# Basic vertical power strip for server cabinets

## Who needs it
Data-room installers need to feed a full cabinet of servers from one 16 A socket without using rack units. The strip hangs upright at the rear. It has no switch, breaker or meter; the feed's 16 A breaker protects it.

## What it must do
- Offer 20 C13 and 4 C19 outlets (IEC 60320).
- Carry 16 A in total at 200 to 230 V, continuously, in air of 0 to 45 °C.
- Release plugs by hand: 10 to 50 N for C13, 15 to 60 N for C19.
- Hang and come off without tools. It is replaced whole, never repaired.

## What it fits
- Feed: blue IEC 60309 socket, 16 A, 2P+E, 6 h, reached by a 3 m cord.
- Cabinet: two keyholes 622.3 mm apart (within 1 mm), in sheet up to 2.5 mm. Entries pass a 20 mm head, slots a 10 mm neck.
- The rack's bonding lead: an M4 point on the outside.

## Limits
- Length 1,050 mm with its cable entry, width 70 mm, 55 mm proud of the cabinet sheet.
- Mass 2.5 kg with cord and plug.

## Safety
- A 12 mm test finger touches nothing live.
- Live metal stays 3 mm through air from earthed metal and from other poles.
- Earth path from the plug to any outlet or to the body: 0.1 ohm at most.
- The cord withstands a 100 N pull, and cannot be pushed in or twisted.
- Plastics self-extinguish (UL 94 V-0).

## Business
- 20,000 a year.
- A cheap product: cost matters more than looks.
- The maker moulds plastics and assembles electrical goods at hand benches. Moulds must open in two halves, without moving slides.

# The design

## What the brief comes down to
There are 24 outlets with three poles each, so 72 contacts must reach one cord. The worst plug forces are 60 N in or out at a C19 and 50 N at a C13. The cord adds 100 N. The strip has to be long and light, with few joints.

## One row, outlets across the strip

| Layout | Result |
|---|---|
| Two rows side by side, C13s crosswise | Two recesses of 30.5 and three walls of 1.7 make 66.1 mm. Housing walls bring it to 69.1, which leaves 0.9 of the 70 mm for anything that holds the outlets. |
| One row, C13s lengthwise | It fits the width, but line and neutral blades then lie in one line along the strip, so each pole's contacts would need their own offset tail to reach a straight bar. |
| **One row, C13s crosswise** | Line, earth and neutral lie at +7, 0 and -7 mm, so three straight bars serve all outlets. |

C13s stand 24 mm apart, which leaves 1.5 mm between recess mouths. C19 blades are 13 apart instead of 14, so their contacts carry eyes 0.25 mm off centre and meet the same bars. Six triple modules, one double and four singles make a row of 739 mm.

## A channel filled with short mouldings

| Body | Result |
|---|---|
| Folded 1 mm steel box, wired outlets | 212 × 902 × 1 mm weighs 1.5 kg, about 0.7 more than the channel, and strains the mass limit. Daisy-chaining takes 69 jumpers with 138 ends. |
| One moulded face | At 0.5% shrinkage, 739 mm moves 3.7 mm, and the tool is long. |
| **Extruded channel, sliding modules** | One profile supplies walls, grooves, ledges and screw ports. Short tools repeat. |

The channel is 62 × 44 mm with 1.5 mm walls. Its section of about 335 mm² over 896 mm weighs 0.8 kg in aluminium. Rails 55 mm wide run behind lips 46.5 apart, with 0.3 mm play above and below.

Seams are 0.2 mm. Each module laps 5 mm under the next, so an open seam shows plastic. Two pins link neighbours and set the direction.

## Where a plug's force goes
Each outlet's nose is a separate core. That lets the part around hot contacts be PBT-GF30 while the visible module is PC-ABS.

- **Push:** core and contacts stand on a back cover, which lies on the channel's lower ledges. The module's hooks hold the cover only until the row is in the channel.
- **Pull:** each contact's band stops under its seat's roof, the core's ears bear on the module, and the rails bear on the lips.

## Contacts that grip, bars that conduct
A one-piece bronze strip with contacts would conduct at roughly 15% of copper, and would need about 33 mm² to match a 4.9 mm² copper wire. So the jobs are split.

**Bars:** 2.5 mm copper wire. 16 A / 4.9 mm² = 3.3 A/mm². One bar is 2.6 milliohm at 20 °C and about 2.9 in use, so line and neutral lose at most 1.5 W. Even 2 W over the body's 0.19 m² warms it by only 1 to 2 K on average.

**Contacts:** phosphor bronze, 0.6 mm for C13 and 0.8 for C19. A folded band carries two leaves, which a 2 mm blade spreads by about 0.33 mm each. I estimate 8 N a leaf for C13 and 14 N for C19, at 290 MPa and 420 in the root corner; the strip bears 550. With friction of 0.3, six leaves hold a C13 with 14 N and a C19 with 25 N.

A C13 tail curls round its bar; a C19 has two pierced tails for its 16 A. All are soldered.

C13 tails as wide as their leaves, 5 mm, would overlap along the strip and leave line and earth 2.95 mm apart. They are 3 mm wide and sit at the leaf's end away from the fold, so they stand clear of each other; 10 A makes about 0.05 W in one. C19 tails are 4.4 mm wide, because at 5 the worst play would bring them within 2.8 of the next bar.

## Cord and earth
A gland seals and grips the cord, but its nut can be undone from outside. A toothed saddle on the channel's floor therefore holds the sheath as well.

The earth core goes to an M4 stud inside, with more slack than line and neutral, so that it parts last. A second lead joins stud and earth bar. Toothed washers bite bare metal where the powder coat is masked. The rack's bonding screw has its own nut and holds nothing inside.

## Hanging on keyholes
Two pegs have 20 mm heads, 8.8 mm necks and 2.7 mm grooves. Feet 4 mm thick keep the bonding screw, which stands 2.7 mm off the back, clear of the sheet.

## Materials and processes

| Piece | Material and process | What that asks |
|---|---|---|
| Channel | aluminium 6063, extruded, sawn, drilled, powder coated | even wall, open screw ports |
| Modules, plates, blanks | PC-ABS V0, moulded | draft; rail notches over the hooks replace slides |
| Caps | PC-ABS V0, moulded along the strip | drafted tongue and ribs |
| Cores, covers, cord saddle | PBT-GF30 V0, moulded | hollowed cores, thin ribs |
| Contacts | phosphor bronze, progressive die, tinned | generous bend radii |
| Bars | copper wire, cut, pointed, tinned | pointed ends for threading |
| Floor liner | polycarbonate film, die cut, folded | rounded corners |
| Rating label | polyester, die cut, self-adhesive | rounded corners |
| Pegs | steel, cold headed, blackened | no undercut |
| Peg feet | mild steel, stamped, blackened | plain washer |

Bought: plug with heat-resistant cord, PG11 gland, crimps, lugs, screws, nuts, toothed washers, clinch nuts and studs.

## Order of assembly
1. Press nuts and studs into the channel; fit pegs, bonding screw and liner.
2. Lay modules and short blank face down; add cores, contacts and covers.
3. Thread the cord through gland and cord cap, then crimp the wires to the loose bars. Fitted, the crimp sleeves lie 1 mm apart and no tool reaches them.
4. Thread the bars through the eyes and solder. The sleeves end 11 mm before the first eye. Take off any solder that stands out past a tail.
5. Slide the row in. Through the open mouth, fasten the earth lugs and cord saddle.
6. Slide in the long blank and name plate. Fit the end cap, then the cord cap; tighten the gland last.
7. Test earth, polarity and insulation; apply the label.

## Check against the brief
- **Outlets:** met, 20 and 4.
- **Feed:** met by the bought plug, IEC 60309 16 A 2P+E 6 h, on its 3 m cord.
- **16 A at 45 °C:** open. Common PVC cord of 1.5 mm² is rated 16 A only to about 30 °C, where its limit of 70 °C leaves a rise of 40 K. The cord is therefore a heat-resistant grade for 90 °C, which leaves 45 K at 45 °C. Bars are sized at 3.3 A/mm²; hot spots at contacts and crimps to be tested.
- **Plug release:** about 14 and 25 N; to be tested. The C13 sits near its lower limit.
- **Size:** met. 927 mm over the gland, 62 wide, and less than 51.1 proud of the sheet, however thin that is.
- **Mass:** about 2.2 kg; to be confirmed by weighing.
- **Tool-free hanging:** met for the necks and grooves, for sheet to 2.5. Entry isn't shown: the pegs are 622.3 apart, but keyholes 1 mm off put each 20 mm head 0.5 out of line, and entries that just pass 20 would stop it. The heads must shrink to 19 at most, less the strip's own drilling tolerance. Necks of 10 would suit sheet only to 2.1; at 2.5 they would need slots about 10.4 wide, to clear the fillet under the head. At 8.8, with the fillet's 0.6 on each side, they just fill a 10 mm slot, wherever the sheet sits in the groove. A secure hold is missed: only weight keeps the pegs in the slots, and a knock from below could drop the strip. A spring catch, released by hand, must hold it down; its strength is to be worked out, and so is its place, as the brief gives no slot length. It adds a part. Tool-free removal is missed with a bonding lead, which, where fitted, still needs a hex key to release it. An earth joint should not open by hand, so the buyer is asked whether that may stay.
- **Bonding point:** met, M4. It is on the back, so the lead goes on before the strip is hung.
- **Test finger:** met. The widest slot is 6.6 × 2.6 mm, with live metal over 5 behind the face.
- **3 mm through air:** met to the housing, with over 5 mm, and between tails and bars. C13 tails of different poles are over 4 mm apart. From the next bar a C13 tail is 3.6 mm and a C19 tail 3.5; with all play one way, 3.3 and 3.1 are left. Missed in one seam: the bands of a C13's contacts stand 3.04 apart, on either side of a core wall, and if both lean toward it by their 0.15 of play, 2.74 is left through the seam between wall and cover. A ridge on the cover must close that seam; its fit beside the bands is to be worked out.
- **Earth:** cord 40 milliohm plus bar 2.6 and a short lead, about 45; joints to be tested.
- **Cord:** 100 N, push and twist to be tested.
- **V-0 plastics:** met for the moulded pieces and liner by grade; to be confirmed for the label and the bought plastics.
- **Two-part moulds:** met as drawn. The mould reaches the hooks' barbs through the rail notches, and every other shape opens along one draw.
- **Cost:** not costed. The 84 soldered tails per strip are the largest hand job. At 20,000 strips a year they make 1.68 million joints, whose bench time must be worked out before release.

## Not yet in the model below
- **Holding up release:** the ridge under the C13 cores, the smaller peg heads, the catch, the bench time for soldering and the buyer's answer on the bonding lead.

design.py (build123d, millimetres) builds the pieces and their assembly, and ends with product, the parts list, where each made piece names the folder of its shop programs. Its other words: bodies: what moves as one, the first standing still; joins: how the copies of a body hold; cables: drawn only; order: each copy with the way it comes from, and how far; stands: false if it is held, hung or bolted down; mounted: what a wall, door or bench holds; yearly: how many are made in a year; spec: the ratings, loads, sizes and flows of such a product; tools: tool points with their payload.

FILE: design.py
"""Vertical basic rack power strip: 230 V, 16 A, 20 x C13 and 4 x C19. It lies on its back, cord toward -x."""

from types import SimpleNamespace

from build123d import *


# Housing; heights from its back
LENGTH, WIDTH, DEPTH = 902, 62, 44
BACK_W, BACK_H, WAIST_W, STEP_LOW, STEP_HIGH = 57, 9, 54, 12, 17  # a groove runs along the foot of the step
RIM_R, EDGE_R, TIP_R = 3, 2, 0.4
MOUTH = 46.5  # between the lips
SIDE_PORT, FLOOR_PORT = (26.5, 33), (19.5, 6)  # the caps' screws
WALL, LEDGE_W = 1.5, 5
PORT_D, PORT_OUT, PORT_SLIT, PORT_NECK = 2.3, 5, 1.2, 2.4

# Mouldings that slide in the housing; heights from their face
TRIPLES, SINGLES = 6, 4
LONG_BLANK_L, SHORT_BLANK_L = 28, 20
CAP_L, CAP_T = 12, 3
NAME_FIELD, NAME_GROOVE = (82, 42), 1.5
BEZEL_H, SEAM = 0.4, 0.3
PLAY, SLIDE, SIDE_PLAY = 0.2, 0.3, 0.5  # between mouldings, over and under the rails, and at each lip
PLATE_T, RAIL_W, RAIL_T, RAMP = 1.8, 55, 2, 0.7
LAP = 5  # each moulding reaches under the next, further than all seams together can open
LINK_D, LINK_TIP, LINK_HOLE, LINK_AT, LINK_PITCH = 2, 1.5, 2.3, 2.2, 36  # two pins in the lap link the row and set its seams
SKIN, DRAFT, ROOT_R = 1.5, 0.6, 0.4
CAP_RIB_H, CAP_RIB_L, CAP_RIB_PITCH = 4, 8, 35  # the locknut's socket spanner fits between the ribs
PLATE_W, RAIL_Z = MOUTH - 2 * SIDE_PLAY, -PLATE_T - RAIL_T

# Outlets to IEC 60320, sheet F (C13) and sheet J (C19); pairs of sizes run along and across the strip
C13 = SimpleNamespace(core=(15.8, 23), depth=18, key=4.5, corner=2, blade=(4, 2), apart=14, earth=4,
                      recess=(22.5, 30.5), pitch=24, bezel=(28, 37), length=37)
C19 = SimpleNamespace(core=(20, 28), depth=20, key=0, corner=2.5, blade=(2, 6), apart=13, earth=8,
                      recess=(28, 36), pitch=42, bezel=(34, 42), length=42)
SLOT_PLAY, LEAD_IN = 0.6, 0.3
CUP_WALL, EAR_W, EAR_X = 1.7, 8, 3  # the ears lie off centre, so that a core goes in one way only
POCKET_TOP, TIP_ROOM = -3.6, 1.5  # live metal stays over 5 behind the outlet's face
C13.corings = [(5.45, 0, 2.2, 5.5), (-5.4, 5.4, 2.2, 2.8), (-5.4, -5.4, 2.2, 2.8)]  # places and sizes
C19.corings = [(-4.5, 9.9, 7, 5), (-4.5, -9.9, 7, 5), (4.5, 0, 7, 2.4)]

# Contacts of spring-hard phosphor bronze: a folded band, two leaves above it, and a tail below with an eye for the bar.
# A blade of 2 springs each leaf by 0.3, with 8 N (C13) and 14 N (C19), at 290 MPa (420 in the corner of its root); the strip bears 550.
C13.strip, C13.gap, C13.band, C13.leaf_w, C13.throat, C13.pocket, C13.turns = 0.6, 2.8, 6.5, 5, 1.3, (5.6, 6), (0, 0, 180)
C19.strip, C19.gap, C19.band, C19.leaf_w, C19.throat, C19.pocket, C19.turns = 0.8, 3.2, 5.2, 6, 1.3, (7.2, 6.5), (270, 90, 90)
LEAF_ROOT, LEAF_R, NOTCH_R, FOLD_AT, HEEL = 2, 2, 0.7, 0.8, 1.3
FLARE_H, FLARE_W = 2, 3.4  # the tips stand behind the slot's edges
TOE = 1  # degrees; the blade springs the leaves parallel, so that they bear over their width
SEAT_PLAY, EYE_D = 0.15, 2.8
C13.tail_w, C19.tail_w = 3, 4.4  # narrow enough to stay 3 from the next pole, with play
C13.curl, C19.curl = 270, 0  # a C13 tail lies along its bar and curls round it; a C19 has a pierced tail on each wall, for 16 A

# Back covers, which lie on the housing's lower ledges, and the hooks that hold them until then
COVER_W, COVER_T, RIB_T, RIB_L, RIB_H = 57, 2.3, 1.4, 26, 7
C13.rib_pitch, C19.rib_pitch = C13.pitch, 28
WINDOW_PLAY, FUNNEL = 0.6, 0.5
HOOK_ROOT, HOOK_TIP, HOOK_LEAN, BARB, BARB_H = 13, 10.6, 0.25, 0.6, 3
BASE = BEZEL_H - C19.depth - SKIN  # cores and contacts stand here
CATCH = BASE - COVER_T

# Bus bars of round wire, threaded through the eyes and lying in the covers' ribs, and the film round them
BAR_D, BAR_POINT, BAR_LEVEL, BAR_OUT = 2.5, 0.6, -29.5, 10
BARREL_L, SLEEVE_L = 15, 26  # the butt crimps
LINER_T, LINER_W, LINER_H, LINER_R, LINER_HOLE = 0.25, 32, 15.8, 1.5, 10
LINER_FROM, LINER_TO = 50, 887

# The back: toolless pegs for the cabinet's keyholes (24.5 in apart), the screw for the rack's bonding lead, label
PEG_D, PEG_SINK, PEG_PITCH, PEG_END = 20, 11.2, 622.3, 24
PEG_HEAD_T, PEG_GROOVE, PEG_NECK, PEG_HOLE, PEG_R = 3, 2.7, 8.8, 5.5, 0.6  # for a sheet of 2.5 at most; neck and fillet fill a slot of 10
PEG_FOOT_T = 4  # keeps the sheet off the earth screw and a lug under it
PEG_H = PEG_HEAD_T + PEG_GROOVE
BOND = (LENGTH - 9, -11.5)
CLINCH_HOLE, BOND_HOLE = 6.4, 5.4
LABEL, LABEL_T, LABEL_R, LABEL_X = (54, 39), 0.1, 2, 295

# Under the name plate, on flush clinch studs: the housing's protective earth and the cord clamp
EARTH_STUD, EARTH_STUD_D, STUD_L, WASHER_T, LUG_T, LUG_L, LUG_TURN = (25, -10), 4, 10, 0.5, 0.8, 18.3, 45
CLAMP_X, CLAMP_PITCH, CLAMP_STUD_D, CLAMP_HOLE = 68, 22, 3, 3.4
CLAMP_L, CLAMP_W, CLAMP_T, CLAMP_EAR_T = 12, 28.4, 2.2, 3
TOOTH_W, TOOTH_H, TOOTH_PITCH = 1.5, 1.5, 6  # two teeth bite into the sheath

# Cap screws ST2.9, gland PG11, cord, and plug IEC 60309 16 A 2P+E 6 h
SCREW_HEAD, GLAND_AF, GLAND_H, GLAND_RIBS, CORD_D = 6.5, 22, 25, 6, 8.5
SCREW_D, SCREW_L, SCREW_HEAD_T, SCREW_HOLE, GLAND_D, GLAND_HOLE = 2.9, 13, 1.2, 3.4, 18.6, 18.8
CORD_L = 230
WIRE_D, SHEATH_END, SHEATH_IN_PLUG, GLAND_IN = 3, 80, 30, 9
PLUG_L, PLUG_NUT_L, SHROUD_D, SHROUD_L, FLANGE_D = 126, 26, 43.5, 37, 56
PIN_CIRCLE, PIN_D, EARTH_PIN_D, PIN_END = 17.5, 5, 7, 57


def module_length(kind, count):
    return kind.length + (count - 1) * kind.pitch


def outlets(kind, count):
    return [Location(((i - (count - 1) / 2) * kind.pitch, 0)) for i in range(count)]


# Places along the strip. Poles always run line, neutral, earth.
BACK = PEG_H + PEG_FOOT_T
FLOOR, AXIS, FACE = BACK + WALL, BACK + DEPTH / 2, BACK + DEPTH
ROW = [("Triple", C13, 3)] * TRIPLES + [("Double", C13, 2)] + [("C19", C19, 1)] * SINGLES
ROW_L = [module_length(kind, count) for _, kind, count in ROW]
ROW_X = LENGTH - CAP_L - sum(ROW_L)
MODULES = [Location((ROW_X + sum(ROW_L[:i]) + length / 2, 0, FACE)) for i, length in enumerate(ROW_L)]
NAME_L = ROW_X - SHORT_BLANK_L - LONG_BLANK_L - CAP_L  # takes up the rest of the row
PORTS = [(side * y, z) for y, z in (SIDE_PORT, FLOOR_PORT) for side in (1, -1)]
PEGS = [LENGTH - PEG_END - PEG_PITCH, LENGTH - PEG_END]
CLAMP_STUDS = [(CLAMP_X, side * CLAMP_PITCH / 2) for side in (1, -1)]
HOLES = [*[((x, 0), CLINCH_HOLE) for x in PEGS], (BOND, BOND_HOLE), (EARTH_STUD, EARTH_STUD_D), *[(at, CLAMP_STUD_D) for at in CLAMP_STUDS]]
BAR_X, BAR_L, BAR_Y, BAR_Z = ROW_X - BAR_OUT, sum(ROW_L), [C13.apart / 2, -C13.apart / 2, 0], FACE + BAR_LEVEL

for o in (C13, C19):
    o.wall, o.fold = (o.gap + o.strip) / 2, -o.leaf_w / 2 - FOLD_AT  # the middle of a wall, and the fold's centre
    o.slots = [(o.earth / 2, o.apart / 2), (o.earth / 2, -o.apart / 2), (-o.earth / 2, 0)]
    o.eye = (o.apart - C13.apart) / 4  # off centre, so that one shape of contact meets all three bars
    o.tail_x = o.eye + (o.leaf_w - o.tail_w) / 2 if o.curl else o.eye  # C13 tails stand clear of each other along the strip
    o.poles = [Location((x, y - o.eye * way, 0), turn) for (x, y), way, turn in zip(o.slots, (1, -1, 1), o.turns)]

LOW = (Align.CENTER, Align.CENTER, Align.MIN)
TOP, BOTTOM = (Align.CENTER, Align.MAX), (Align.CENTER, Align.MIN)


def body_outline():
    """The outside of the housing and of both caps."""
    half = [(BACK_W / 2, 0), (BACK_W / 2, BACK_H), (WAIST_W / 2, STEP_LOW), (WIDTH / 2, STEP_HIGH), (WIDTH / 2, DEPTH)]
    with BuildSketch() as outline:
        Polygon(*half, *[(-y, z) for y, z in reversed(half)], align=None)
        fillet(outline.vertices().filter_by_position(Axis.Y, 0, STEP_HIGH), EDGE_R)
        fillet(outline.vertices().group_by(Axis.Y)[-1], RIM_R)
    return outline.sketch


def housing_section():
    outside, in_wall = body_outline(), (WIDTH - WALL) / 2
    with BuildSketch() as inner:  # one side's ledges, for rails and covers, and its screw ports
        with Locations((in_wall, DEPTH + RAIL_Z - SLIDE), (in_wall, DEPTH + CATCH)):
            RectangleRounded(LEDGE_W + WALL / 2, WALL, TIP_R, align=Align.MAX)
        with Locations(SIDE_PORT):
            Rectangle(in_wall - SIDE_PORT[0], PORT_NECK, align=(Align.MIN, Align.CENTER))
        with Locations(FLOOR_PORT):
            Rectangle(PORT_NECK, FLOOR_PORT[1] - WALL / 2, align=TOP)
        with Locations(Location(SIDE_PORT, 90), Location(FLOOR_PORT)):
            Circle(PORT_OUT / 2)
            Circle(PORT_D / 2, mode=Mode.SUBTRACT)
            Rectangle(PORT_SLIT, PORT_OUT, align=BOTTOM, mode=Mode.SUBTRACT)
    with BuildSketch() as section:
        add(outside)
        offset(outside, -WALL, mode=Mode.SUBTRACT)
        with Locations((0, DEPTH)):
            Rectangle(MOUTH, 4 * WALL, mode=Mode.SUBTRACT)
        fillet(section.vertices().filter_by_position(Axis.X, -MOUTH / 2, MOUTH / 2), TIP_R)
        add(inner.sketch)
        mirror(inner.sketch, Plane.YZ)
    return section.sketch


def make_housing():
    section = housing_section()
    with BuildPart() as housing:
        with BuildSketch(Plane.YZ.offset(CAP_T)):
            add(section)
        extrude(amount=LENGTH - 2 * CAP_T)
        with BuildSketch():
            for at, d in HOLES:
                with Locations(at):
                    Circle(d / 2)
        extrude(amount=WALL, mode=Mode.SUBTRACT)
    return housing.part


def tray(room):
    """A face plate, flush with the lips. Its rails run in the housing's grooves, and lead with a lip that laps under the next plate."""
    length = room - PLAY
    with BuildPart() as plate:
        with BuildSketch():
            Rectangle(length, PLATE_W)
        extrude(amount=-PLATE_T)
        draft(plate.faces().filter_by(Plane.XY, reverse=True), Plane.XY.offset(-PLATE_T), DRAFT)
        chamfer(plate.edges().group_by(Axis.Z)[-1], SEAM)
        with BuildSketch(Plane.XY.offset(RAIL_Z)):
            with Locations((LAP, 0)):
                Rectangle(length, RAIL_W)
            RectangleRounded(length - 2 * SKIN, PLATE_W - 2 * SKIN, 1, mode=Mode.SUBTRACT)
        extrude(amount=RAIL_T)
        chamfer(plate.edges().group_by(Axis.X)[-1].sort_by(Axis.Z)[-1], RAMP)
    return plate.part


def links(x):
    """The two pins, or their holes, behind the seam at x."""
    return [(x + LINK_AT, side * LINK_PITCH / 2, RAIL_Z) for side in (1, -1)]


def make_long_blank():
    return tray(LONG_BLANK_L)


def make_short_blank():
    with BuildPart() as blank:
        add(tray(SHORT_BLANK_L))
        with Locations(*links(SHORT_BLANK_L / 2)):
            Hole(LINK_HOLE / 2)
    return blank.part


def make_name_plate():
    room = NAME_L - 2 * PLAY  # with play for the housing's sawn length
    end = (room - PLAY) / 2
    with BuildPart() as name:
        add(tray(room))
        mirror(about=Plane.YZ)  # it laps under the cord cap too
        with BuildSketch(), Locations((end - NAME_GROOVE - SEAM, 0)):
            RectangleRounded(*NAME_FIELD, 1, align=(Align.MAX, Align.CENTER))
        extrude(amount=BEZEL_H)
        with Locations((end, 0)):  # the open seam toward the blanks
            Box(2 * NAME_GROOVE, PLATE_W, PLATE_T, mode=Mode.SUBTRACT)
    return name.part


def drafted(sketch, start, end, angle=DRAFT):
    """The sketch drawn from one height to another, narrowing as it goes; a negative angle widens it."""
    base = Plane((0, 0, start), z_dir=(0, 0, end - start))
    with BuildPart() as prism:
        with BuildSketch(Plane.XY.offset(start)):
            add(sketch)
        extrude(amount=end - start)
        draft([face for face in prism.faces() if abs(face.normal_at().Z) < 0.5], base, angle)
    return prism.part


def outlet_outline(kind, size):
    """The core's or the recess's outline; on a C13 the two corners at the earth side are cut off as a key."""
    ring = (size[0] - kind.core[0]) / 2
    with BuildSketch() as outline:
        Rectangle(*size)
        if kind.key:
            chamfer(outline.vertices().group_by(Axis.X)[0], kind.key + 0.6 * ring)
        fillet(outline.vertices(), kind.corner + ring / 2)
    return outline.sketch


def band_room(kind, width, end):
    """A room that is round at a contact's fold, and square at x = end."""
    with BuildSketch() as room, Locations((kind.fold, 0)):
        Circle(width / 2)
        Rectangle(end - kind.fold, width, align=(Align.MIN, Align.CENTER))
    return room.sketch


def core(kind):
    """The outlet's nose. Each pocket has a seat that centres the contact's band, and whose roof takes the pull of a plug.
    The foot is the floor of the recess, held by two ears."""
    floor, outline = BEZEL_H - kind.depth, outlet_outline(kind, kind.recess)
    nose = drafted(outlet_outline(kind, kind.core), floor, BEZEL_H)
    seat = drafted(band_room(kind, kind.gap + 2 * (kind.strip + SEAT_PLAY), kind.leaf_w / 2 + HEEL + SEAT_PLAY), BASE, BASE + kind.band + PLAY)
    pocket = drafted(band_room(kind, kind.gap, 0) + RectangleRounded(*kind.pocket, 0.5), BASE, POCKET_TOP)
    corings = [Pos(x, y) * drafted(RectangleRounded(*size, 0.8), BASE, POCKET_TOP) for x, y, *size in kind.corings]
    with BuildPart() as insert:
        with BuildSketch(Plane.XY.offset(BASE)):
            add(outline)
        extrude(amount=floor - BASE)
        with Locations((EAR_X, 0, BASE)):
            Box(EAR_W, kind.recess[1] + 2 * SKIN, SKIN, align=LOW)
        add(nose)
        add(corings, mode=Mode.SUBTRACT)
        with Locations(*kind.poles):
            add(pocket, mode=Mode.SUBTRACT)
            add(seat, mode=Mode.SUBTRACT)
        with BuildSketch(Plane.XY.offset(POCKET_TOP)), Locations(*kind.slots):
            Rectangle(*[size + SLOT_PLAY for size in kind.blade])
        extrude(amount=BEZEL_H - POCKET_TOP, mode=Mode.SUBTRACT)
        chamfer([edge for slot in insert.faces().sort_by(Axis.Z)[-1].inner_wires() for edge in slot.edges()], LEAD_IN)
    return insert.part


def make_c13_core():
    return core(C13)


def make_c19_core():
    return core(C19)


def hook_face():
    """A hook seen from the side of the strip: it narrows toward its tip."""
    tip = CATCH - BARB_H
    return Polygon((-HOOK_ROOT / 2, RAIL_Z), (-HOOK_TIP / 2, tip), (HOOK_TIP / 2, tip), (HOOK_ROOT / 2, RAIL_Z), align=None, mode=Mode.PRIVATE)


def hook():
    root, neck, tip = PLATE_W / 2, PLATE_W / 2 + HOOK_LEAN, CATCH - BARB_H
    with BuildPart() as arm:
        with BuildSketch(Plane.YZ):
            Polygon((root - SKIN, RAIL_Z), (neck - SKIN, tip), (neck - BARB, tip), (neck + BARB, CATCH - BARB),
                    (neck + BARB, CATCH), (neck, CATCH), (root, RAIL_Z), align=None)
        extrude(amount=HOOK_ROOT, both=True)
        with BuildSketch(Plane.XZ):
            add(hook_face())
        extrude(amount=RAIL_W, both=True, mode=Mode.INTERSECT)
    return arm.part


def rail_notch():
    """The mould reaches a barb through it. Its ramps lead the rail into the groove."""
    with BuildPart() as notch:
        with BuildSketch(Plane.XZ.offset(-PLATE_W / 2)), Locations((0, -PLATE_T)):
            Rectangle(HOOK_ROOT, RAIL_T, align=TOP)
            Trapezoid(HOOK_ROOT + 2 * RAMP, RAMP, 45, rotation=180, align=BOTTOM)
        extrude(amount=-LEDGE_W)
    return notch.part


def hook_places(kind, count):
    return [at * Rot(Z=turn) for at in outlets(kind, count) for turn in (0, 180)]


def module(kind, count):
    """A face plate with a cup and two hooks for each outlet."""
    length, notch = module_length(kind, count), rail_notch()
    plate, arm, mouth = tray(length), hook(), outlet_outline(kind, kind.recess)
    rim = BASE + PLAY  # so that the barbs always get over the cover
    cup, recess = drafted(offset(mouth, CUP_WALL), -PLATE_T, rim), drafted(mouth, -PLATE_T, rim, -DRAFT)
    with BuildPart() as body:
        add(plate)
        with BuildSketch():
            RectangleRounded(kind.bezel[0] + (count - 1) * kind.pitch, kind.bezel[1], 1)
        extrude(amount=BEZEL_H)
        with BuildSketch(Plane.XY.offset(BEZEL_H)), Locations(*outlets(kind, count)):
            add(mouth)
        extrude(amount=-BEZEL_H - PLATE_T, mode=Mode.SUBTRACT)
        with Locations(*outlets(kind, count)):
            add(cup)
            add(recess, mode=Mode.SUBTRACT)
            with Locations((EAR_X, 0, rim)):  # seats for the core's ears
                Box(EAR_W + PLAY, PLATE_W, SKIN, align=LOW, mode=Mode.SUBTRACT)
        with Locations(*hook_places(kind, count)):
            add(arm)
            add(notch, mode=Mode.SUBTRACT)
        with Locations(*links(length / 2)):
            Hole(LINK_HOLE / 2)
        with Locations(*links(-length / 2)):
            Cone(LINK_TIP / 2, LINK_D / 2, RAIL_T, align=LOW)
    return body.part


def make_triple_module():
    return module(C13, 3)


def make_double_module():
    return module(C13, 2)


def make_c19_module():
    return module(C19, 1)


def cover(kind, count):
    """It traps cores and contacts, passes the thrust of the plugs to the housing's ledges, and seats the bars in its ribs."""
    tails = [(kind.tail_x, 0)] if kind.curl else [(kind.eye, side * kind.wall) for side in (1, -1)]
    thick = EYE_D + 2 * kind.strip if kind.curl else kind.strip
    rib = drafted(Rectangle(RIB_T, RIB_L), CATCH, CATCH - RIB_H)
    with BuildPart() as lid:
        with BuildSketch(Plane.XY.offset(CATCH)):
            RectangleRounded(kind.bezel[0] + (count - 1) * kind.pitch, COVER_W, 2)
            with Locations(*outlets(kind, count)), Locations(*kind.poles), Locations(*tails):
                Rectangle(kind.tail_w + WINDOW_PLAY, thick + WINDOW_PLAY, mode=Mode.SUBTRACT)
        extrude(amount=COVER_T)
        chamfer([edge for window in lid.faces().sort_by(Axis.Z)[-1].inner_wires() for edge in window.edges()], FUNNEL)
        chamfer(lid.faces().sort_by(Axis.Z)[0].outer_wire().edges(), RAMP)
        with Locations(*hook_places(kind, count)), Locations((0, PLATE_W / 2 + HOOK_LEAN, CATCH)):
            Box(HOOK_TIP + 1, SKIN + BARB + PLAY, COVER_T, align=(*TOP, Align.MIN), mode=Mode.SUBTRACT)
        with GridLocations(kind.rib_pitch, 0, count + 1, 1):
            add(rib)
        fillet(lid.edges(Select.LAST).group_by(Axis.Z)[-1], ROOT_R)
        with BuildSketch(Plane.YZ), Locations(*[(y, BAR_LEVEL) for y in BAR_Y]):
            Circle(EYE_D / 2)
            Rectangle(EYE_D, RIB_H, align=TOP)
        extrude(amount=module_length(kind, count), both=True, mode=Mode.SUBTRACT)
    return lid.part


def make_triple_cover():
    return cover(C13, 3)


def make_double_cover():
    return cover(C13, 2)


def make_c19_cover():
    return cover(C19, 1)


def leaf_line(kind):
    """Corners of a leaf's middle line, as (y, z): up, in to the throat, out to the tip."""
    tip = POCKET_TOP - TIP_ROOM - BASE
    return [(kind.wall, kind.band + LEAF_ROOT / 2), (kind.wall, kind.band + LEAF_ROOT),
            ((kind.throat + kind.strip) / 2, tip - FLARE_H), ((FLARE_W + kind.strip) / 2, tip)]


def toe_in(kind):
    return Pos(kind.fold, 0) * Rot(Z=-TOE) * Pos(-kind.fold, 0)

def contact(kind):
    """It stands on the cover at z = 0; the blade comes down the z axis."""
    t, flat, drop = kind.strip, Plane.XZ.offset(-kind.wall), BASE - BAR_LEVEL
    with BuildPart() as side:  # one wall of the band, with its leaf
        with BuildSketch(flat) as wall:
            with Locations((kind.fold, 0)):
                Rectangle(FOLD_AT + kind.leaf_w + HEEL, kind.band, align=Align.MIN)
            Rectangle(kind.leaf_w, kind.band + LEAF_ROOT / 2, align=BOTTOM)
            fillet(wall.vertices().group_by(Axis.Y)[1].sort_by(Axis.X)[1:3], NOTCH_R)
        extrude(amount=t / 2, both=True)
        with BuildSketch(Plane.YZ):
            with BuildLine():
                FilletPolyline(*leaf_line(kind), radius=LEAF_R + t / 2)
            trace(line_width=t)
        extrude(amount=kind.leaf_w / 2, both=True)
    with BuildPart() as tail:
        with BuildSketch(flat), Locations((kind.tail_x, -drop)):
            Rectangle(kind.tail_w, drop, align=BOTTOM)
            if not kind.curl:
                Circle(kind.tail_w / 2)
                Circle(EYE_D / 2, mode=Mode.SUBTRACT)
        extrude(amount=t / 2, both=True)
        if kind.curl:
            revolve(tail.faces().sort_by(Axis.Z)[0], Axis((0, kind.wall - (EYE_D + t) / 2, -drop), (-1, 0, 0)), kind.curl)
    with BuildPart() as clip:
        with Locations(toe_in(kind)):
            add(side.part)
        start = clip.faces().sort_by(Axis.X)[0]
        mirror(about=Plane.XZ)
        revolve(start, Axis((kind.fold, 0, 0), (0, 0, 1)), 180 + 2 * TOE)
        add(toe_in(kind) * tail.part)
        if not kind.curl:
            mirror(toe_in(kind) * tail.part, Plane.XZ)
    return clip.part


def make_c13_contact():
    return contact(C13)


def make_c19_contact():
    return contact(C19)


def make_bus_bar():
    with BuildPart() as bar:
        with BuildSketch(Plane.YZ):
            Circle(BAR_D / 2)
        extrude(amount=BAR_L)
        chamfer(bar.edges().filter_by(GeomType.CIRCLE), BAR_POINT)
    return bar.part


def make_liner():
    y, z = (LINER_W - LINER_T) / 2, LINER_T / 2
    with BuildPart() as liner:
        with BuildSketch(Plane.YZ.offset(LINER_FROM)):
            with BuildLine():
                FilletPolyline((-y, LINER_H), (-y, z), (y, z), (y, LINER_H), radius=LINER_R + LINER_T / 2)
            trace(line_width=LINER_T)
        extrude(amount=LINER_TO - LINER_FROM)
        with Locations(*[(x, 0) for x in PEGS]):
            Hole(LINER_HOLE / 2)
        with Locations(*CLAMP_STUDS):
            Hole(CLAMP_HOLE / 2)
    return liner.part


def arch(width, height):
    with BuildSketch() as shape, Locations((0, height - width / 2)):
        Circle(width / 2)
        split(bisect_by=Plane.XZ.offset(width / 2 - height), keep=Keep.BOTTOM)
        Rectangle(width, height - width / 2, align=TOP)
    return shape.sketch

def make_cord_clamp():
    """A saddle that holds the cord down on the liner. Its ears seat, which sets the bite of its teeth."""
    outside, inside, bite = arch(CORD_D + 2 * CLAMP_T, CORD_D + CLAMP_T), arch(CORD_D, CORD_D), arch(CORD_D, CORD_D - TOOTH_H)
    with BuildPart() as clamp:
        with BuildSketch(Plane.YZ):
            add(outside)
            Rectangle(CLAMP_W, CLAMP_EAR_T, align=BOTTOM)
            add(inside, mode=Mode.SUBTRACT)
        extrude(amount=CLAMP_L / 2, both=True)
        with BuildSketch(*[Plane.YZ.offset(side * TOOTH_PITCH / 2) for side in (1, -1)]):
            add(inside)
            add(bite, mode=Mode.SUBTRACT)
        extrude(amount=TOOTH_W / 2, both=True)
        with GridLocations(0, CLAMP_PITCH, 1, 2):
            Hole(CLAMP_HOLE / 2)
    return clamp.part


def cap(gland):
    """Its outer face lies at x = 0; the tongue closes the housing's mouth and stops the row."""
    outline, inside = body_outline(), Plane.YZ.offset(CAP_T)
    with BuildPart() as end:
        with BuildSketch(Plane.YZ):
            add(outline)
            if gland:
                with Locations((0, DEPTH / 2)):
                    Circle(GLAND_HOLE / 2, mode=Mode.SUBTRACT)
        extrude(amount=CAP_T)
        chamfer(end.faces().sort_by(Axis.X)[0].outer_wire().edges(), SEAM)
        with BuildSketch(inside) as tongue, Locations((0, DEPTH)):
            Rectangle(PLATE_W, PLATE_T, align=TOP)
        extrude(amount=CAP_L - CAP_T, taper=DRAFT)
        with BuildSketch(inside):  # the tongue's rails end before the lip that laps under it
            add(tongue.sketch_local)
            with Locations((0, DEPTH - PLATE_T)):
                Rectangle(RAIL_W, RAIL_T, align=TOP)
                Rectangle(PLATE_W - 2 * SKIN, RAIL_T, align=TOP, mode=Mode.SUBTRACT)
        extrude(amount=CAP_L - CAP_T - LAP, taper=DRAFT)
        with BuildSketch(inside):  # ribs that locate it between the walls
            with Locations((0, DEPTH + BASE - WALL)), GridLocations(WIDTH - 2 * (WALL + SLIDE) - RIB_T, 0, 2, 1):
                Rectangle(RIB_T, CAP_RIB_L, align=BOTTOM)
            if gland:  # and that stiffen it round the gland
                with Locations((0, DEPTH / 2)), GridLocations(0, CAP_RIB_PITCH, 1, 2):
                    Rectangle(2 * (FLOOR_PORT[0] - SLIDE) - PORT_OUT, RIB_T)
        extrude(amount=CAP_RIB_H, taper=DRAFT)
        with Locations(*[Location((0, y, z), (0, -90, 0)) for y, z in PORTS]):
            CounterBoreHole(SCREW_HOLE / 2, SCREW_HEAD / 2 + PLAY, SCREW_HEAD_T, CAP_T)
    return end.part


def make_cord_cap():
    return cap(gland=True)


def make_end_cap():
    return cap(gland=False)


def make_peg():
    """The face of its head lies at z = 0."""
    with BuildPart() as peg:
        Cylinder(PEG_D / 2, PEG_HEAD_T, align=LOW)
        Cylinder(PEG_NECK / 2, PEG_H, align=LOW)
        fillet(peg.edges().filter_by(GeomType.CIRCLE).filter_by_position(Axis.Z, 0, PEG_HEAD_T), PEG_R)
        with Locations(Rot(X=180)):
            CounterSinkHole(PEG_HOLE / 2, PEG_SINK / 2, counter_sink_angle=90)
    return peg.part


def make_peg_foot():
    with BuildPart() as foot:
        Cylinder(PEG_D / 2, PEG_FOOT_T, align=LOW)
        Hole(PEG_HOLE / 2)
    return foot.part


def make_label():
    with BuildPart() as label:
        with BuildSketch():
            RectangleRounded(*LABEL, LABEL_R)
        extrude(amount=LABEL_T)
    return label.part


# Bought parts, to their catalogue sizes; their claws, springs and terminal screws are left out


def turned(*profile):
    """A round part from its (radius, z) corners."""
    with BuildPart() as part:
        with BuildSketch(Plane.XZ):
            Polygon(*profile, align=None)
        revolve(axis=Axis.Z)
    return part.part


def hexagon(flats, low, high, bore):
    r, corner, bevel = flats / 2, 0.58 * flats, 0.05 * flats
    blank = turned((bore / 2, low), (r, low), (corner, low + bevel), (corner, high - bevel), (r, high), (bore / 2, high))
    with BuildPart() as nut:
        with BuildSketch(Plane.XY.offset(low)):
            RegularPolygon(r, 6, major_radius=False)
        extrude(amount=high - low)
        add(blank, mode=Mode.INTERSECT)
    return nut.part


def hexagon_socket(blank, top, flats, depth):
    with BuildPart() as screw:
        add(blank)
        with BuildSketch(Plane.XY.offset(top)):
            RegularPolygon(flats / 2, 6, major_radius=False)
        extrude(amount=-depth, mode=Mode.SUBTRACT)
    return screw.part


def make_cap_screw():
    r, head = SCREW_D / 2, SCREW_HEAD / 2
    blank = turned((0, -SCREW_L), (0.3, -SCREW_L), (r, 2.3 - SCREW_L), (r, 0), (head, 0), (head, SCREW_HEAD_T - 0.4), (head - 0.6, SCREW_HEAD_T), (0, SCREW_HEAD_T))
    with BuildPart() as screw:
        add(blank)
        with BuildSketch(Plane.XY.offset(SCREW_HEAD_T)):
            Rectangle(3, 0.75)
            Rectangle(0.75, 3)
        extrude(amount=-1.5, taper=8, mode=Mode.SUBTRACT)
    return screw.part


def make_earth_screw():
    return hexagon_socket(turned((0, -8), (1.55, -8), (2, -7.5), (2, 0), (3.8, 0), (3.8, 0.4), (3, 1.4), (1.6, 2.2), (0, 2.2)), 2.2, 2.5, 1.3)


def make_peg_screw():
    return hexagon_socket(turned((0, -16), (2, -16), (2.5, -15.5), (2.5, 2.5 - PEG_SINK / 2), (PEG_SINK / 2, 0), (0, 0)), 0, 3, 2.2)


def make_clinch_nut(d=5, hole=CLINCH_HOLE, body=8.7):
    return turned((d / 2, -0.9), (hole / 2, -0.9), (hole / 2, 0), (body / 2, 0), (body / 2, 2), (d / 2, 2))


def make_earth_clinch_nut():
    return make_clinch_nut(4, BOND_HOLE, 7.9)


def stud(d):
    # its head is pressed flush into the housing's back, and is left out
    return turned((0, 0), (d / 2, 0), (d / 2, STUD_L - 0.12 * d), (0.39 * d, STUD_L), (0, STUD_L))


def make_earth_stud():
    return stud(EARTH_STUD_D)


def make_clamp_stud():
    return stud(CLAMP_STUD_D)


def make_clamp_nut():
    return hexagon(5.5, 0.5, 4, CLAMP_STUD_D) + turned((CLAMP_STUD_D / 2, 0), (4, 0), (4, 0.6), (2.7, 1.2), (CLAMP_STUD_D / 2, 1.2))


def make_earth_nut():
    return hexagon(7, 0, 3.2, 4)


def make_toothed_washer():
    with BuildPart() as washer:
        with BuildSketch():
            Circle(4)
            Circle(2.15, mode=Mode.SUBTRACT)
            with PolarLocations(4, 10):
                Rectangle(2, 0.8, mode=Mode.SUBTRACT)
        extrude(amount=WASHER_T)
    return washer.part


def make_earth_lug():
    with BuildPart() as lug:
        with BuildSketch():
            Circle(4.25)
            Rectangle(7.6, 3.4, align=(Align.MIN, Align.CENTER))
            Circle(2.15, mode=Mode.SUBTRACT)
        extrude(amount=LUG_T)
        with BuildSketch(Plane.YZ.offset(7)), Locations((0, 2)):
            Circle(2)
            Circle(1.2, mode=Mode.SUBTRACT)
        extrude(amount=4.8)
    return lug.part


def make_lug_sleeve():
    with BuildPart() as sleeve:
        with BuildSketch(Plane.YZ.offset(LUG_L)), Locations((0, 2)):
            Circle(2.45)
            Circle(2.03, mode=Mode.SUBTRACT)
        extrude(amount=-10.5)
    return sleeve.part


def make_crimp():
    """A butt splice, closed on the bar, which ends at z = 0; the wire leaves along +z."""
    bar, end = BAR_D / 2, BARREL_L / 2
    return turned((bar, -end), (2.2, -end), (2.2, end), (0.9, end), (0.9, 0), (bar, 0))


def make_crimp_sleeve():
    end, barrel = SLEEVE_L / 2, BARREL_L / 2
    return turned((1.7, -end), (3, -end), (3, end), (1.7, end), (1.7, barrel), (2.2, barrel), (2.2, -barrel), (1.7, -barrel))


def make_gland_body():
    """The cap's outer face lies at z = 0; the cord leaves along +z."""
    r = GLAND_D / 2
    return turned((5.4, -GLAND_IN), (r - 0.7, -GLAND_IN), (r, 0.7 - GLAND_IN), (r, 16.5), (7.1, 16.5), (7.1, 6), (5.4, 6)) + hexagon(GLAND_AF, 1, 6, GLAND_D - 1)


def make_gland_seal():
    """The sleeve, squeezed onto the cord, and the ring under the hexagon."""
    cord, bore, rim = CORD_D / 2, GLAND_HOLE / 2, GLAND_AF / 2
    return turned((cord, 6), (7.05, 6), (7.05, 17.5), (5.6, 23.2), (cord, 23.2)) + turned((bore, 0), (rim, 0), (rim, 1), (bore, 1))


def make_gland_dome_nut():
    grip, bore, r = hexagon(GLAND_AF, 7.5, 18, GLAND_D + 0.1), GLAND_D / 2 + 0.05, 0.49 * GLAND_AF
    with BuildPart() as nut:
        add(grip)
        with BuildSketch(Plane.XZ):
            with BuildLine():
                Polyline((6.2, GLAND_H), (5.7, GLAND_H), (5.7, 23.2), (7.1, 17.6), (bore, 17), (r, 17), (r, 18.5))
                RadiusArc((r, 18.5), (6.2, GLAND_H), -7.5)
            make_face()
        revolve(axis=Axis.Z)
        with PolarLocations(0, GLAND_RIBS), Locations((7.2, 0, 18)):  # grip ribs on the dome
            Box(r - 7.2, 1.6, 5, align=(Align.MIN, Align.CENTER, Align.MIN))
    return nut.part


def make_gland_locknut():
    return hexagon(24, -CAP_T - 5, -CAP_T, GLAND_D + 0.1)


PINS = [Location(Vector(PIN_CIRCLE / 2, 0).rotate(Axis.Z, turn)) for turn in (-120, 120, 0)]


def make_plug_shell():
    """The shroud's mouth lies at z = 0 and the cord leaves along +z."""
    r, end = SHROUD_D / 2, PLUG_L - PLUG_NUT_L
    shell = turned((0, SHROUD_L), (r - 2.8, SHROUD_L), (r - 2.8, 0), (r - 0.8, 0), (r, 0.8), (r, SHROUD_L), (FLANGE_D / 2, SHROUD_L),
                   (FLANGE_D / 2, SHROUD_L + 2), (r + 0.5, SHROUD_L + 5), (19, end - 7), (23.5, end - 5), (23.5, end - 3), (19, end),
                   (14, end), (14, end + 15), (12, end + 15), (12, end - 6), (16.5, end - 9), (r - 2, SHROUD_L + 10), (0, SHROUD_L + 10))
    with BuildPart() as plug:
        add(shell)
        with Locations((r, 0, 1)):  # key, at the earth pin
            Cylinder(2.7, SHROUD_L - 1, align=LOW)
        with BuildSketch(Plane.XZ):  # lug for the socket's lid
            Polygon((1 - r, SHROUD_L + 1), (-FLANGE_D / 2, SHROUD_L + 1), (-FLANGE_D / 2, SHROUD_L + 8), (2 - r, SHROUD_L + 18), align=None)
        extrude(amount=2, both=True)
        for at, d in zip(PINS, (PIN_D, PIN_D, EARTH_PIN_D)):
            with Locations(at):
                Hole(d / 2)
    return plug.part


def make_plug_nut():
    end = PLUG_L - PLUG_NUT_L
    return turned((14, end), (19.5, end), (19.5, end + 5), (24, end + 7), (24, end + 9), (20.5, end + 11), (20.5, PLUG_L - 2), (18.5, PLUG_L),
                  (CORD_D / 2, PLUG_L), (CORD_D / 2, end + 18), (14, end + 15))


def make_plug_pin(d=PIN_D, tip=4):
    return turned((0, tip), (d / 2 - 1, tip), (d / 2, tip + 1.5), (d / 2, PIN_END), (0, PIN_END))


def make_plug_earth_pin():
    """It stands ahead of the others, and makes first."""
    return make_plug_pin(EARTH_PIN_D, 1)


def modules(name):
    return [at for at, (label, *_) in zip(MODULES, ROW) if label == name]


def cores(kind):
    return [at * outlet for at, (_, its_kind, count) in zip(MODULES, ROW) if its_kind is kind for outlet in outlets(kind, count)]


def contacts(kind):
    return [at * Pos(Z=BASE) * pole for at in cores(kind) for pole in kind.poles]


CRIMPS = [Location((BAR_X, y, BAR_Z), (0, -90, 0)) for y in BAR_Y]
GLAND = Location((0, 0, AXIS), (0, -90, 0))
PLUG = Location((-CORD_L - PLUG_L, 0, FLANGE_D / 2), (0, 90, 0))
STACK = Location((*EARTH_STUD, FLOOR + WASHER_T))
LUGS = [STACK, STACK * Location((0, 0, LUG_T), LUG_TURN)]  # the cord's earth core, and the lead to the earth bar

if __name__ == "__main__":
    triple, triple_cover, single, single_cover = make_triple_module(), make_triple_cover(), make_c19_module(), make_c19_cover()
    c13_core, c19_core, c13, c19 = make_c13_core(), make_c19_core(), make_c13_contact(), make_c19_contact()
    bar, crimp, sleeve, pin = make_bus_bar(), make_crimp(), make_crimp_sleeve(), make_plug_pin()
    screw, peg, peg_screw, clinch, washer = make_cap_screw(), make_peg(), make_peg_screw(), make_clinch_nut(), make_toothed_washer()
    foot, lug, lug_sleeve, clamp_stud, clamp_nut = make_peg_foot(), make_earth_lug(), make_lug_sleeve(), make_clamp_stud(), make_clamp_nut()
    assembly = Compound(children=[
        Location((0, 0, BACK)) * make_housing(),  # Housing-1
        *[at * triple for at in modules("Triple")],  # Triple module
        modules("Double")[0] * make_double_module(),  # Double module-1
        *[at * single for at in modules("C19")],  # C19 module
        *[at * c13_core for at in cores(C13)],  # C13 core
        *[at * c19_core for at in cores(C19)],  # C19 core
        *[at * c13 for at in contacts(C13)],  # C13 contact
        *[at * c19 for at in contacts(C19)],  # C19 contact
        *[at * triple_cover for at in modules("Triple")],  # Triple cover
        modules("Double")[0] * make_double_cover(),  # Double cover-1
        *[at * single_cover for at in modules("C19")],  # C19 cover
        *[Location((BAR_X, y, BAR_Z)) * bar for y in BAR_Y],  # Bus bar
        *[at * crimp for at in CRIMPS],  # Crimp
        *[at * sleeve for at in CRIMPS],  # Crimp sleeve
        Location((0, 0, FLOOR)) * make_liner(),  # Liner-1
        Location((CAP_L + NAME_L / 2, 0, FACE)) * make_name_plate(),  # Name plate-1
        Location((CAP_L + NAME_L + LONG_BLANK_L / 2, 0, FACE)) * make_long_blank(),  # Long blank-1
        Location((ROW_X - SHORT_BLANK_L / 2, 0, FACE)) * make_short_blank(),  # Short blank-1
        Location((0, 0, BACK)) * make_cord_cap(),  # Cord cap-1
        Location((LENGTH, 0, BACK), 180) * make_end_cap(),  # End cap-1
        *[Location((x, y, BACK + z), (0, turn, 0)) * screw for x, turn in ((SCREW_HEAD_T, -90), (LENGTH - SCREW_HEAD_T, 90)) for y, z in PORTS],  # Cap screw
        *[Location((x, 0, 0)) * peg for x in PEGS],  # Peg
        *[Location((x, 0, PEG_H)) * foot for x in PEGS],  # Peg foot
        *[Location((x, 0, 0), (180, 0, 0)) * peg_screw for x in PEGS],  # Peg screw
        *[Location((x, 0, FLOOR)) * clinch for x in PEGS],  # Clinch nut
        Location((*BOND, FLOOR)) * make_earth_clinch_nut(),  # Earth clinch nut-1
        Location((*BOND, BACK - WASHER_T), (180, 0, 0)) * make_earth_screw(),  # Earth screw-1
        Location((*EARTH_STUD, BACK)) * make_earth_stud(),  # Earth stud-1
        *[at * washer for at in (STACK * Pos(Z=-WASHER_T), STACK * Pos(Z=2 * LUG_T), Location((*BOND, BACK - WASHER_T)))],  # Toothed washer
        *[at * lug for at in LUGS],  # Earth lug
        *[at * lug_sleeve for at in LUGS],  # Lug sleeve
        STACK * Pos(Z=2 * LUG_T + WASHER_T) * make_earth_nut(),  # Earth nut-1
        *[Location((*at, BACK)) * clamp_stud for at in CLAMP_STUDS],  # Clamp stud
        Location((CLAMP_X, 0, FLOOR + LINER_T)) * make_cord_clamp(),  # Cord clamp-1
        *[Location((*at, FLOOR + LINER_T + CLAMP_EAR_T)) * clamp_nut for at in CLAMP_STUDS],  # Clamp nut
        Location((LABEL_X, 0, BACK - LABEL_T)) * make_label(),  # Label-1
        GLAND * make_gland_body(),  # Gland body-1
        GLAND * make_gland_seal(),  # Gland seal-1
        GLAND * make_gland_dome_nut(),  # Gland dome nut-1
        GLAND * make_gland_locknut(),  # Gland locknut-1
        PLUG * make_plug_shell(),  # Plug shell-1
        PLUG * make_plug_nut(),  # Plug nut-1
        *[PLUG * at * pin for at in PINS[:2]],  # Plug pin
        PLUG * PINS[2] * make_plug_earth_pin(),  # Plug earth pin-1
    ])


def copies(name, count):
    return [f"{name}-{i + 1}" for i in range(count)]


def row(piece):
    return [f"{name} {piece}-{ROW[:i + 1].count(ROW[i])}" for i, (name, *_) in enumerate(ROW)]


def made(name, material, finish):
    return {name: {"folder": name.lower().replace(" ", "_"), "material": material, "finish": finish}}


def thread(male, d, pitch, start, end):
    return [{"male": male, "d": d, "pitch": pitch, "from": [0, 0, start], "to": [0, 0, end]}]


def wire(d, finish, *points):
    return {"d": d, "finish": finish, "through": [["frame", list(at), list(way)] for at, way in points]}


UP, DOWN, HEAD, FOOT, LEFT, RIGHT = (0, 0, 1), (0, 0, -1), (-1, 0, 0), (1, 0, 0), (0, -1, 0), (0, 1, 0)
CORES = copies("C13 core", len(cores(C13))) + copies("C19 core", len(cores(C19)))
CONTACTS = copies("C13 contact", len(contacts(C13))) + copies("C19 contact", len(contacts(C19)))
BARS, SCREWS = copies("Bus bar", 3), copies("Cap screw", 2 * len(PORTS))
CLINCH_NUTS, STUDS = [*copies("Clinch nut", 2), "Earth clinch nut-1"], ["Earth stud-1", *copies("Clamp stud", 2)]
MOULDINGS = ["Triple module", "Double module", "C19 module", "Name plate", "Long blank", "Short blank", "Cord cap", "End cap"]
CARRIERS = ["C13 core", "C19 core", "Triple cover", "Double cover", "C19 cover", "Cord clamp"]  # they bear heat and steady load
A_GLAND = "cable gland PG11, cable 5 to 10 mm, long thread of 10 mm, nylon, IP68"
A_PLUG = "mains plug IEC 60309 16 A 230 V 2P+E 6h, IP44, on a 3 m heat-resistant cord H05V2V2-F 3 x 1.5 mm2, 90 C"
A_CRIMP = "insulated step-down butt crimp terminal, 4-6 mm2 to 1.5-2.5 mm2, 27 A"
A_LUG = "crimp ring terminal M4, blue, 1.5-2.5 mm2"

# The cord. Line and neutral run to their bars with slack; the earth core runs to the stud with more, so that it fails last.
COLOURS, LAY = ["brown plastic", "blue plastic", "#9acd32 plastic"], [(1.7, 1), (-1.7, 1), (0, -2)]
IN_PLUG, CORD_Z, LOOP_X = -CORD_L - SHEATH_IN_PLUG, FLOOR + LINER_T + CORD_D / 2, SHEATH_END + 20

TO_BAR = [[((BAR_X - SLEEVE_L / 2 - 3, y, BAR_Z), FOOT), ((BAR_X - 2, y, BAR_Z), FOOT)] for y in BAR_Y]
LUG_IN, LUG_OUT = [[(at * Pos(x, 0, 2)).position for at in LUGS] for x in (10, LUG_L + 1)]
ROUTES = [*[[((LOOP_X + 2, 0.6 * y, AXIS + 2), FOOT), *way] for y, way in zip(BAR_Y[:2], TO_BAR)],
          [((LOOP_X, -8, CORD_Z - 1), FOOT), ((LOOP_X + 10, -12, CORD_Z + 8), UP), ((LOOP_X - 5, -12, AXIS), HEAD),
           ((CLAMP_X, -11, AXIS - 5), HEAD), (LUG_OUT[0], HEAD), (LUG_IN[0], HEAD)]]
CABLES = [wire(CORD_D, "black plastic", ((IN_PLUG, 0, FLANGE_D / 2), FOOT), ((-CORD_L, 0, FLANGE_D / 2), FOOT), ((-GLAND_H, 0, AXIS), FOOT),
               ((GLAND_IN, 0, AXIS), FOOT), ((CLAMP_X - CLAMP_L / 2, 0, CORD_Z), FOOT), ((SHEATH_END, 0, CORD_Z), FOOT))]
for colour, (dy, dz), at, route in zip(COLOURS, LAY, PINS, ROUTES):
    CABLES.append(wire(WIRE_D, colour, ((PLUG * at * Pos(Z=PIN_END)).position, FOOT), ((IN_PLUG, dy, FLANGE_D / 2 + dz), FOOT)))
    CABLES.append(wire(WIRE_D, colour, ((SHEATH_END, dy, CORD_Z + dz), FOOT), *route))
# The earth lead, from the stud to its bar
SLANT = (LUG_OUT[1] - LUG_IN[1]).normalized()
CABLES.append(wire(WIRE_D, COLOURS[2], (LUG_IN[1], SLANT), (LUG_OUT[1], SLANT), ((CLAMP_X, 11, AXIS - 5), FOOT), ((LOOP_X + 5, 4, BAR_Z), FOOT), *TO_BAR[2]))

product = {
    "name": "Vertical basic rack PDU, 230 V 16 A, 20 x C13 and 4 x C19",
    "yearly": 20000,
    "pieces": {
        **made("Housing", "aluminium 6063-T6", "#242621 paint"),
        **{name: piece for each in MOULDINGS for name, piece in made(each, "PC-ABS V0", "#2b2c27 plastic").items()},
        **{name: piece for each in CARRIERS for name, piece in made(each, "PBT-GF30 V0", "#33342f plastic").items()},
        **made("C13 contact", "phosphor bronze", "tin"),
        **made("C19 contact", "phosphor bronze", "tin"),
        **made("Bus bar", "copper", "tin"),
        **made("Liner", "PC V0", "white plastic"),
        **made("Label", "PET", "white plastic"),
        **made("Peg", "cold-heading steel C10C", "blackened steel"),
        **made("Peg foot", "mild steel S235", "blackened steel"),
        "Peg screw": {"bought": "ISO10642 M5x16", "finish": "blackened steel"},
        "Clinch nut": {"bought": "CLINCH M5"},
        "Cap screw": {"bought": "wafer-head tapping screw ST2.9 x 13", "material": "steel", "finish": "blackened steel", "grams": 0.6,
                      "threads": thread(True, SCREW_D, -1.1, 0, -SCREW_L)},
        "Earth screw": {"bought": "ISO7380 M4x8", "finish": "zinc steel"},
        "Earth clinch nut": {"bought": "CLINCH M4"},
        "Earth stud": {"bought": "STUD M4x10", "finish": "blackened steel"},
        "Earth nut": {"bought": "ISO4032 M4"},
        "Toothed washer": {"bought": "toothed lock washer DIN 6797 A M4", "material": "spring steel", "finish": "zinc steel", "grams": 0.1},

        "Earth lug": {"bought": A_LUG, "material": "copper, tinned", "finish": "tin", "grams": 0.74},
        "Lug sleeve": {"bought": A_LUG, "material": "pvc", "finish": "blue plastic", "grams": 0.09},
        "Crimp": {"bought": A_CRIMP, "material": "copper, tinned", "finish": "tin", "grams": 0.8},
        "Crimp sleeve": {"bought": A_CRIMP, "material": "pa6", "finish": "blue plastic", "grams": 0.3},
        "Gland body": {"bought": A_GLAND, "material": "pa6", "finish": "black plastic", "grams": 5.4, "threads": thread(True, GLAND_D, 1.41, 1, -GLAND_IN)},
        "Gland seal": {"bought": A_GLAND, "material": "rubber", "finish": "black rubber", "grams": 1.5},
        "Gland dome nut": {"bought": A_GLAND, "material": "pa6", "finish": "black plastic", "grams": 3.4},
        "Gland locknut": {"bought": A_GLAND, "material": "pa6", "finish": "black plastic", "grams": 1.4, "threads": thread(False, GLAND_D, 1.41, -CAP_T, -CAP_T - 5)},
        "Clamp stud": {"bought": "STUD M3x10", "finish": "blackened steel"},
        "Clamp nut": {"bought": "prevailing-torque flange nut M3, class 8", "material": "steel", "finish": "zinc steel", "grams": 0.6,
                      "threads": thread(False, CLAMP_STUD_D, 0.5, 0, 4)},
        "Plug shell": {"bought": A_PLUG, "material": "pa6", "finish": "#0a5fc0 plastic", "grams": 470},  # the cord's mass is counted here
        "Plug nut": {"bought": A_PLUG, "material": "pa6", "finish": "#8b979e plastic", "grams": 18},
        "Plug pin": {"bought": A_PLUG, "material": "brass", "finish": "nickel", "grams": 9},
        "Plug earth pin": {"bought": A_PLUG, "material": "brass", "finish": "nickel", "grams": 18},
    },
    "bodies": {"frame": ["Housing-1"]},
    "joins": [
        *[[lid, body, "snap"] for lid, body in zip(row("cover"), row("module"))],
        *[[name, BARS[i % 3], "solder"] for i, name in enumerate(CONTACTS)],  # soft solder, by iron
        *[[name, bar, "crimp"] for name, bar in zip(copies("Crimp", 3), BARS)],
        *[[name, "Housing-1", "press"] for name in CLINCH_NUTS + STUDS],  # clinched
        *[[name, "Housing-1", "glue"] for name in ("Liner-1", "Label-1")],  # self-adhesive
    ],
    "cables": CABLES,
    "order": [
        {"put": ["Housing-1"]},
        {"put": CLINCH_NUTS, "from": UP, "travel": DEPTH},
        *[{"put": names, "from": DOWN, "travel": 20}
          for names in (STUDS, copies("Peg foot", 2), copies("Peg", 2), copies("Peg screw", 2), ["Toothed washer-3"], ["Earth screw-1"])],
        {"put": ["Liner-1"], "from": UP, "travel": DEPTH},
        *[{"group": f"pole {i}", "steps": [  # each bar is crimped to its wire first: between the fitted bars the tool has no room
            {"put": [bar]},
            {"put": [f"Crimp-{i}", f"Crimp sleeve-{i}"], "from": HEAD, "travel": 20},
        ]} for i, bar in enumerate(BARS, 1)],
        {"group": "row", "steps": [  # face down, from the far end
            {"put": row("module")[-1:]},
            *[{"put": [name], "from": DOWN, "travel": 30} for name in [*row("module")[-2::-1], "Short blank-1"]],
            {"put": CORES, "from": DOWN, "travel": 30},
            {"put": CONTACTS, "from": DOWN, "travel": 25},
            {"put": row("cover"), "from": DOWN, "travel": 20},
            {"put": [f"@pole {i}" for i in (1, 2, 3)], "from": HEAD, "travel": BAR_L},
        ]},
        {"put": ["@row"], "from": HEAD, "travel": LENGTH},
        *[{"put": names, "from": UP, "travel": DEPTH} for names in (  # earth and clamp go in through the open mouth
            ["Toothed washer-1"], ["Earth lug-1", "Lug sleeve-1"], ["Earth lug-2", "Lug sleeve-2"], ["Toothed washer-2"], ["Earth nut-1"],
            ["Cord clamp-1"], copies("Clamp nut", 2))],
        *[{"put": [name], "from": HEAD, "travel": ROW_X} for name in ("Long blank-1", "Name plate-1")],
        {"put": ["End cap-1"], "from": FOOT, "travel": 15},
        {"group": "entry", "steps": [  # it waits further back on the cord, and its dome nut is tightened last
            {"put": ["Cord cap-1"]},
            {"put": ["Gland body-1", "Gland seal-1", "Gland dome nut-1"], "from": HEAD, "travel": 10},
            {"put": ["Gland locknut-1"], "from": FOOT, "travel": 15},
        ]},
        {"put": ["@entry"], "from": HEAD, "travel": 15},
        {"put": SCREWS[:4], "from": HEAD, "travel": 15},
        {"put": SCREWS[4:], "from": FOOT, "travel": 15},
        {"put": ["Plug shell-1", "Plug nut-1", *copies("Plug pin", 2), "Plug earth pin-1"], "from": HEAD, "travel": 10},
        {"put": ["Label-1"], "from": DOWN, "travel": 10},
    ],
    "stands": False,
    "mounted": copies("Peg", 2),
    "spec": {
        "volts": 230, "watts": 3680, "ip": 20, "grams": 2200,  # watts passed on; it has no fuse, and relies on its feed's 16 A breaker
        "mates": [["C13 core-1", "C13"], ["C19 core-1", "C19"], ["Plug shell-1", "IEC 60309 16"]],
        "swap": {"pull": UP, "grip": "Housing-1", "tools": False},  # it is first lifted in its keyholes; only its weight keeps it there
        "amps": {**dict.fromkeys(BARS, 16), "C13 contact-1": 10, "C19 contact-1": 16},
        "live": {name: 230 for i, name in enumerate(BARS + CONTACTS) if i % 3 < 2},
        "loads": [{"on": "Gland body-1", "newtons": 100, "way": HEAD}, {"on": "Cord clamp-1", "newtons": 100, "way": HEAD},  # the cord's pull
                  {"on": "C19 core-1", "newtons": 60, "way": UP}, {"on": "C19 core-1", "newtons": 60, "way": DOWN},  # plugs drawn and pushed
                  {"on": "C13 core-2", "newtons": 50, "way": DOWN}],
    },
}
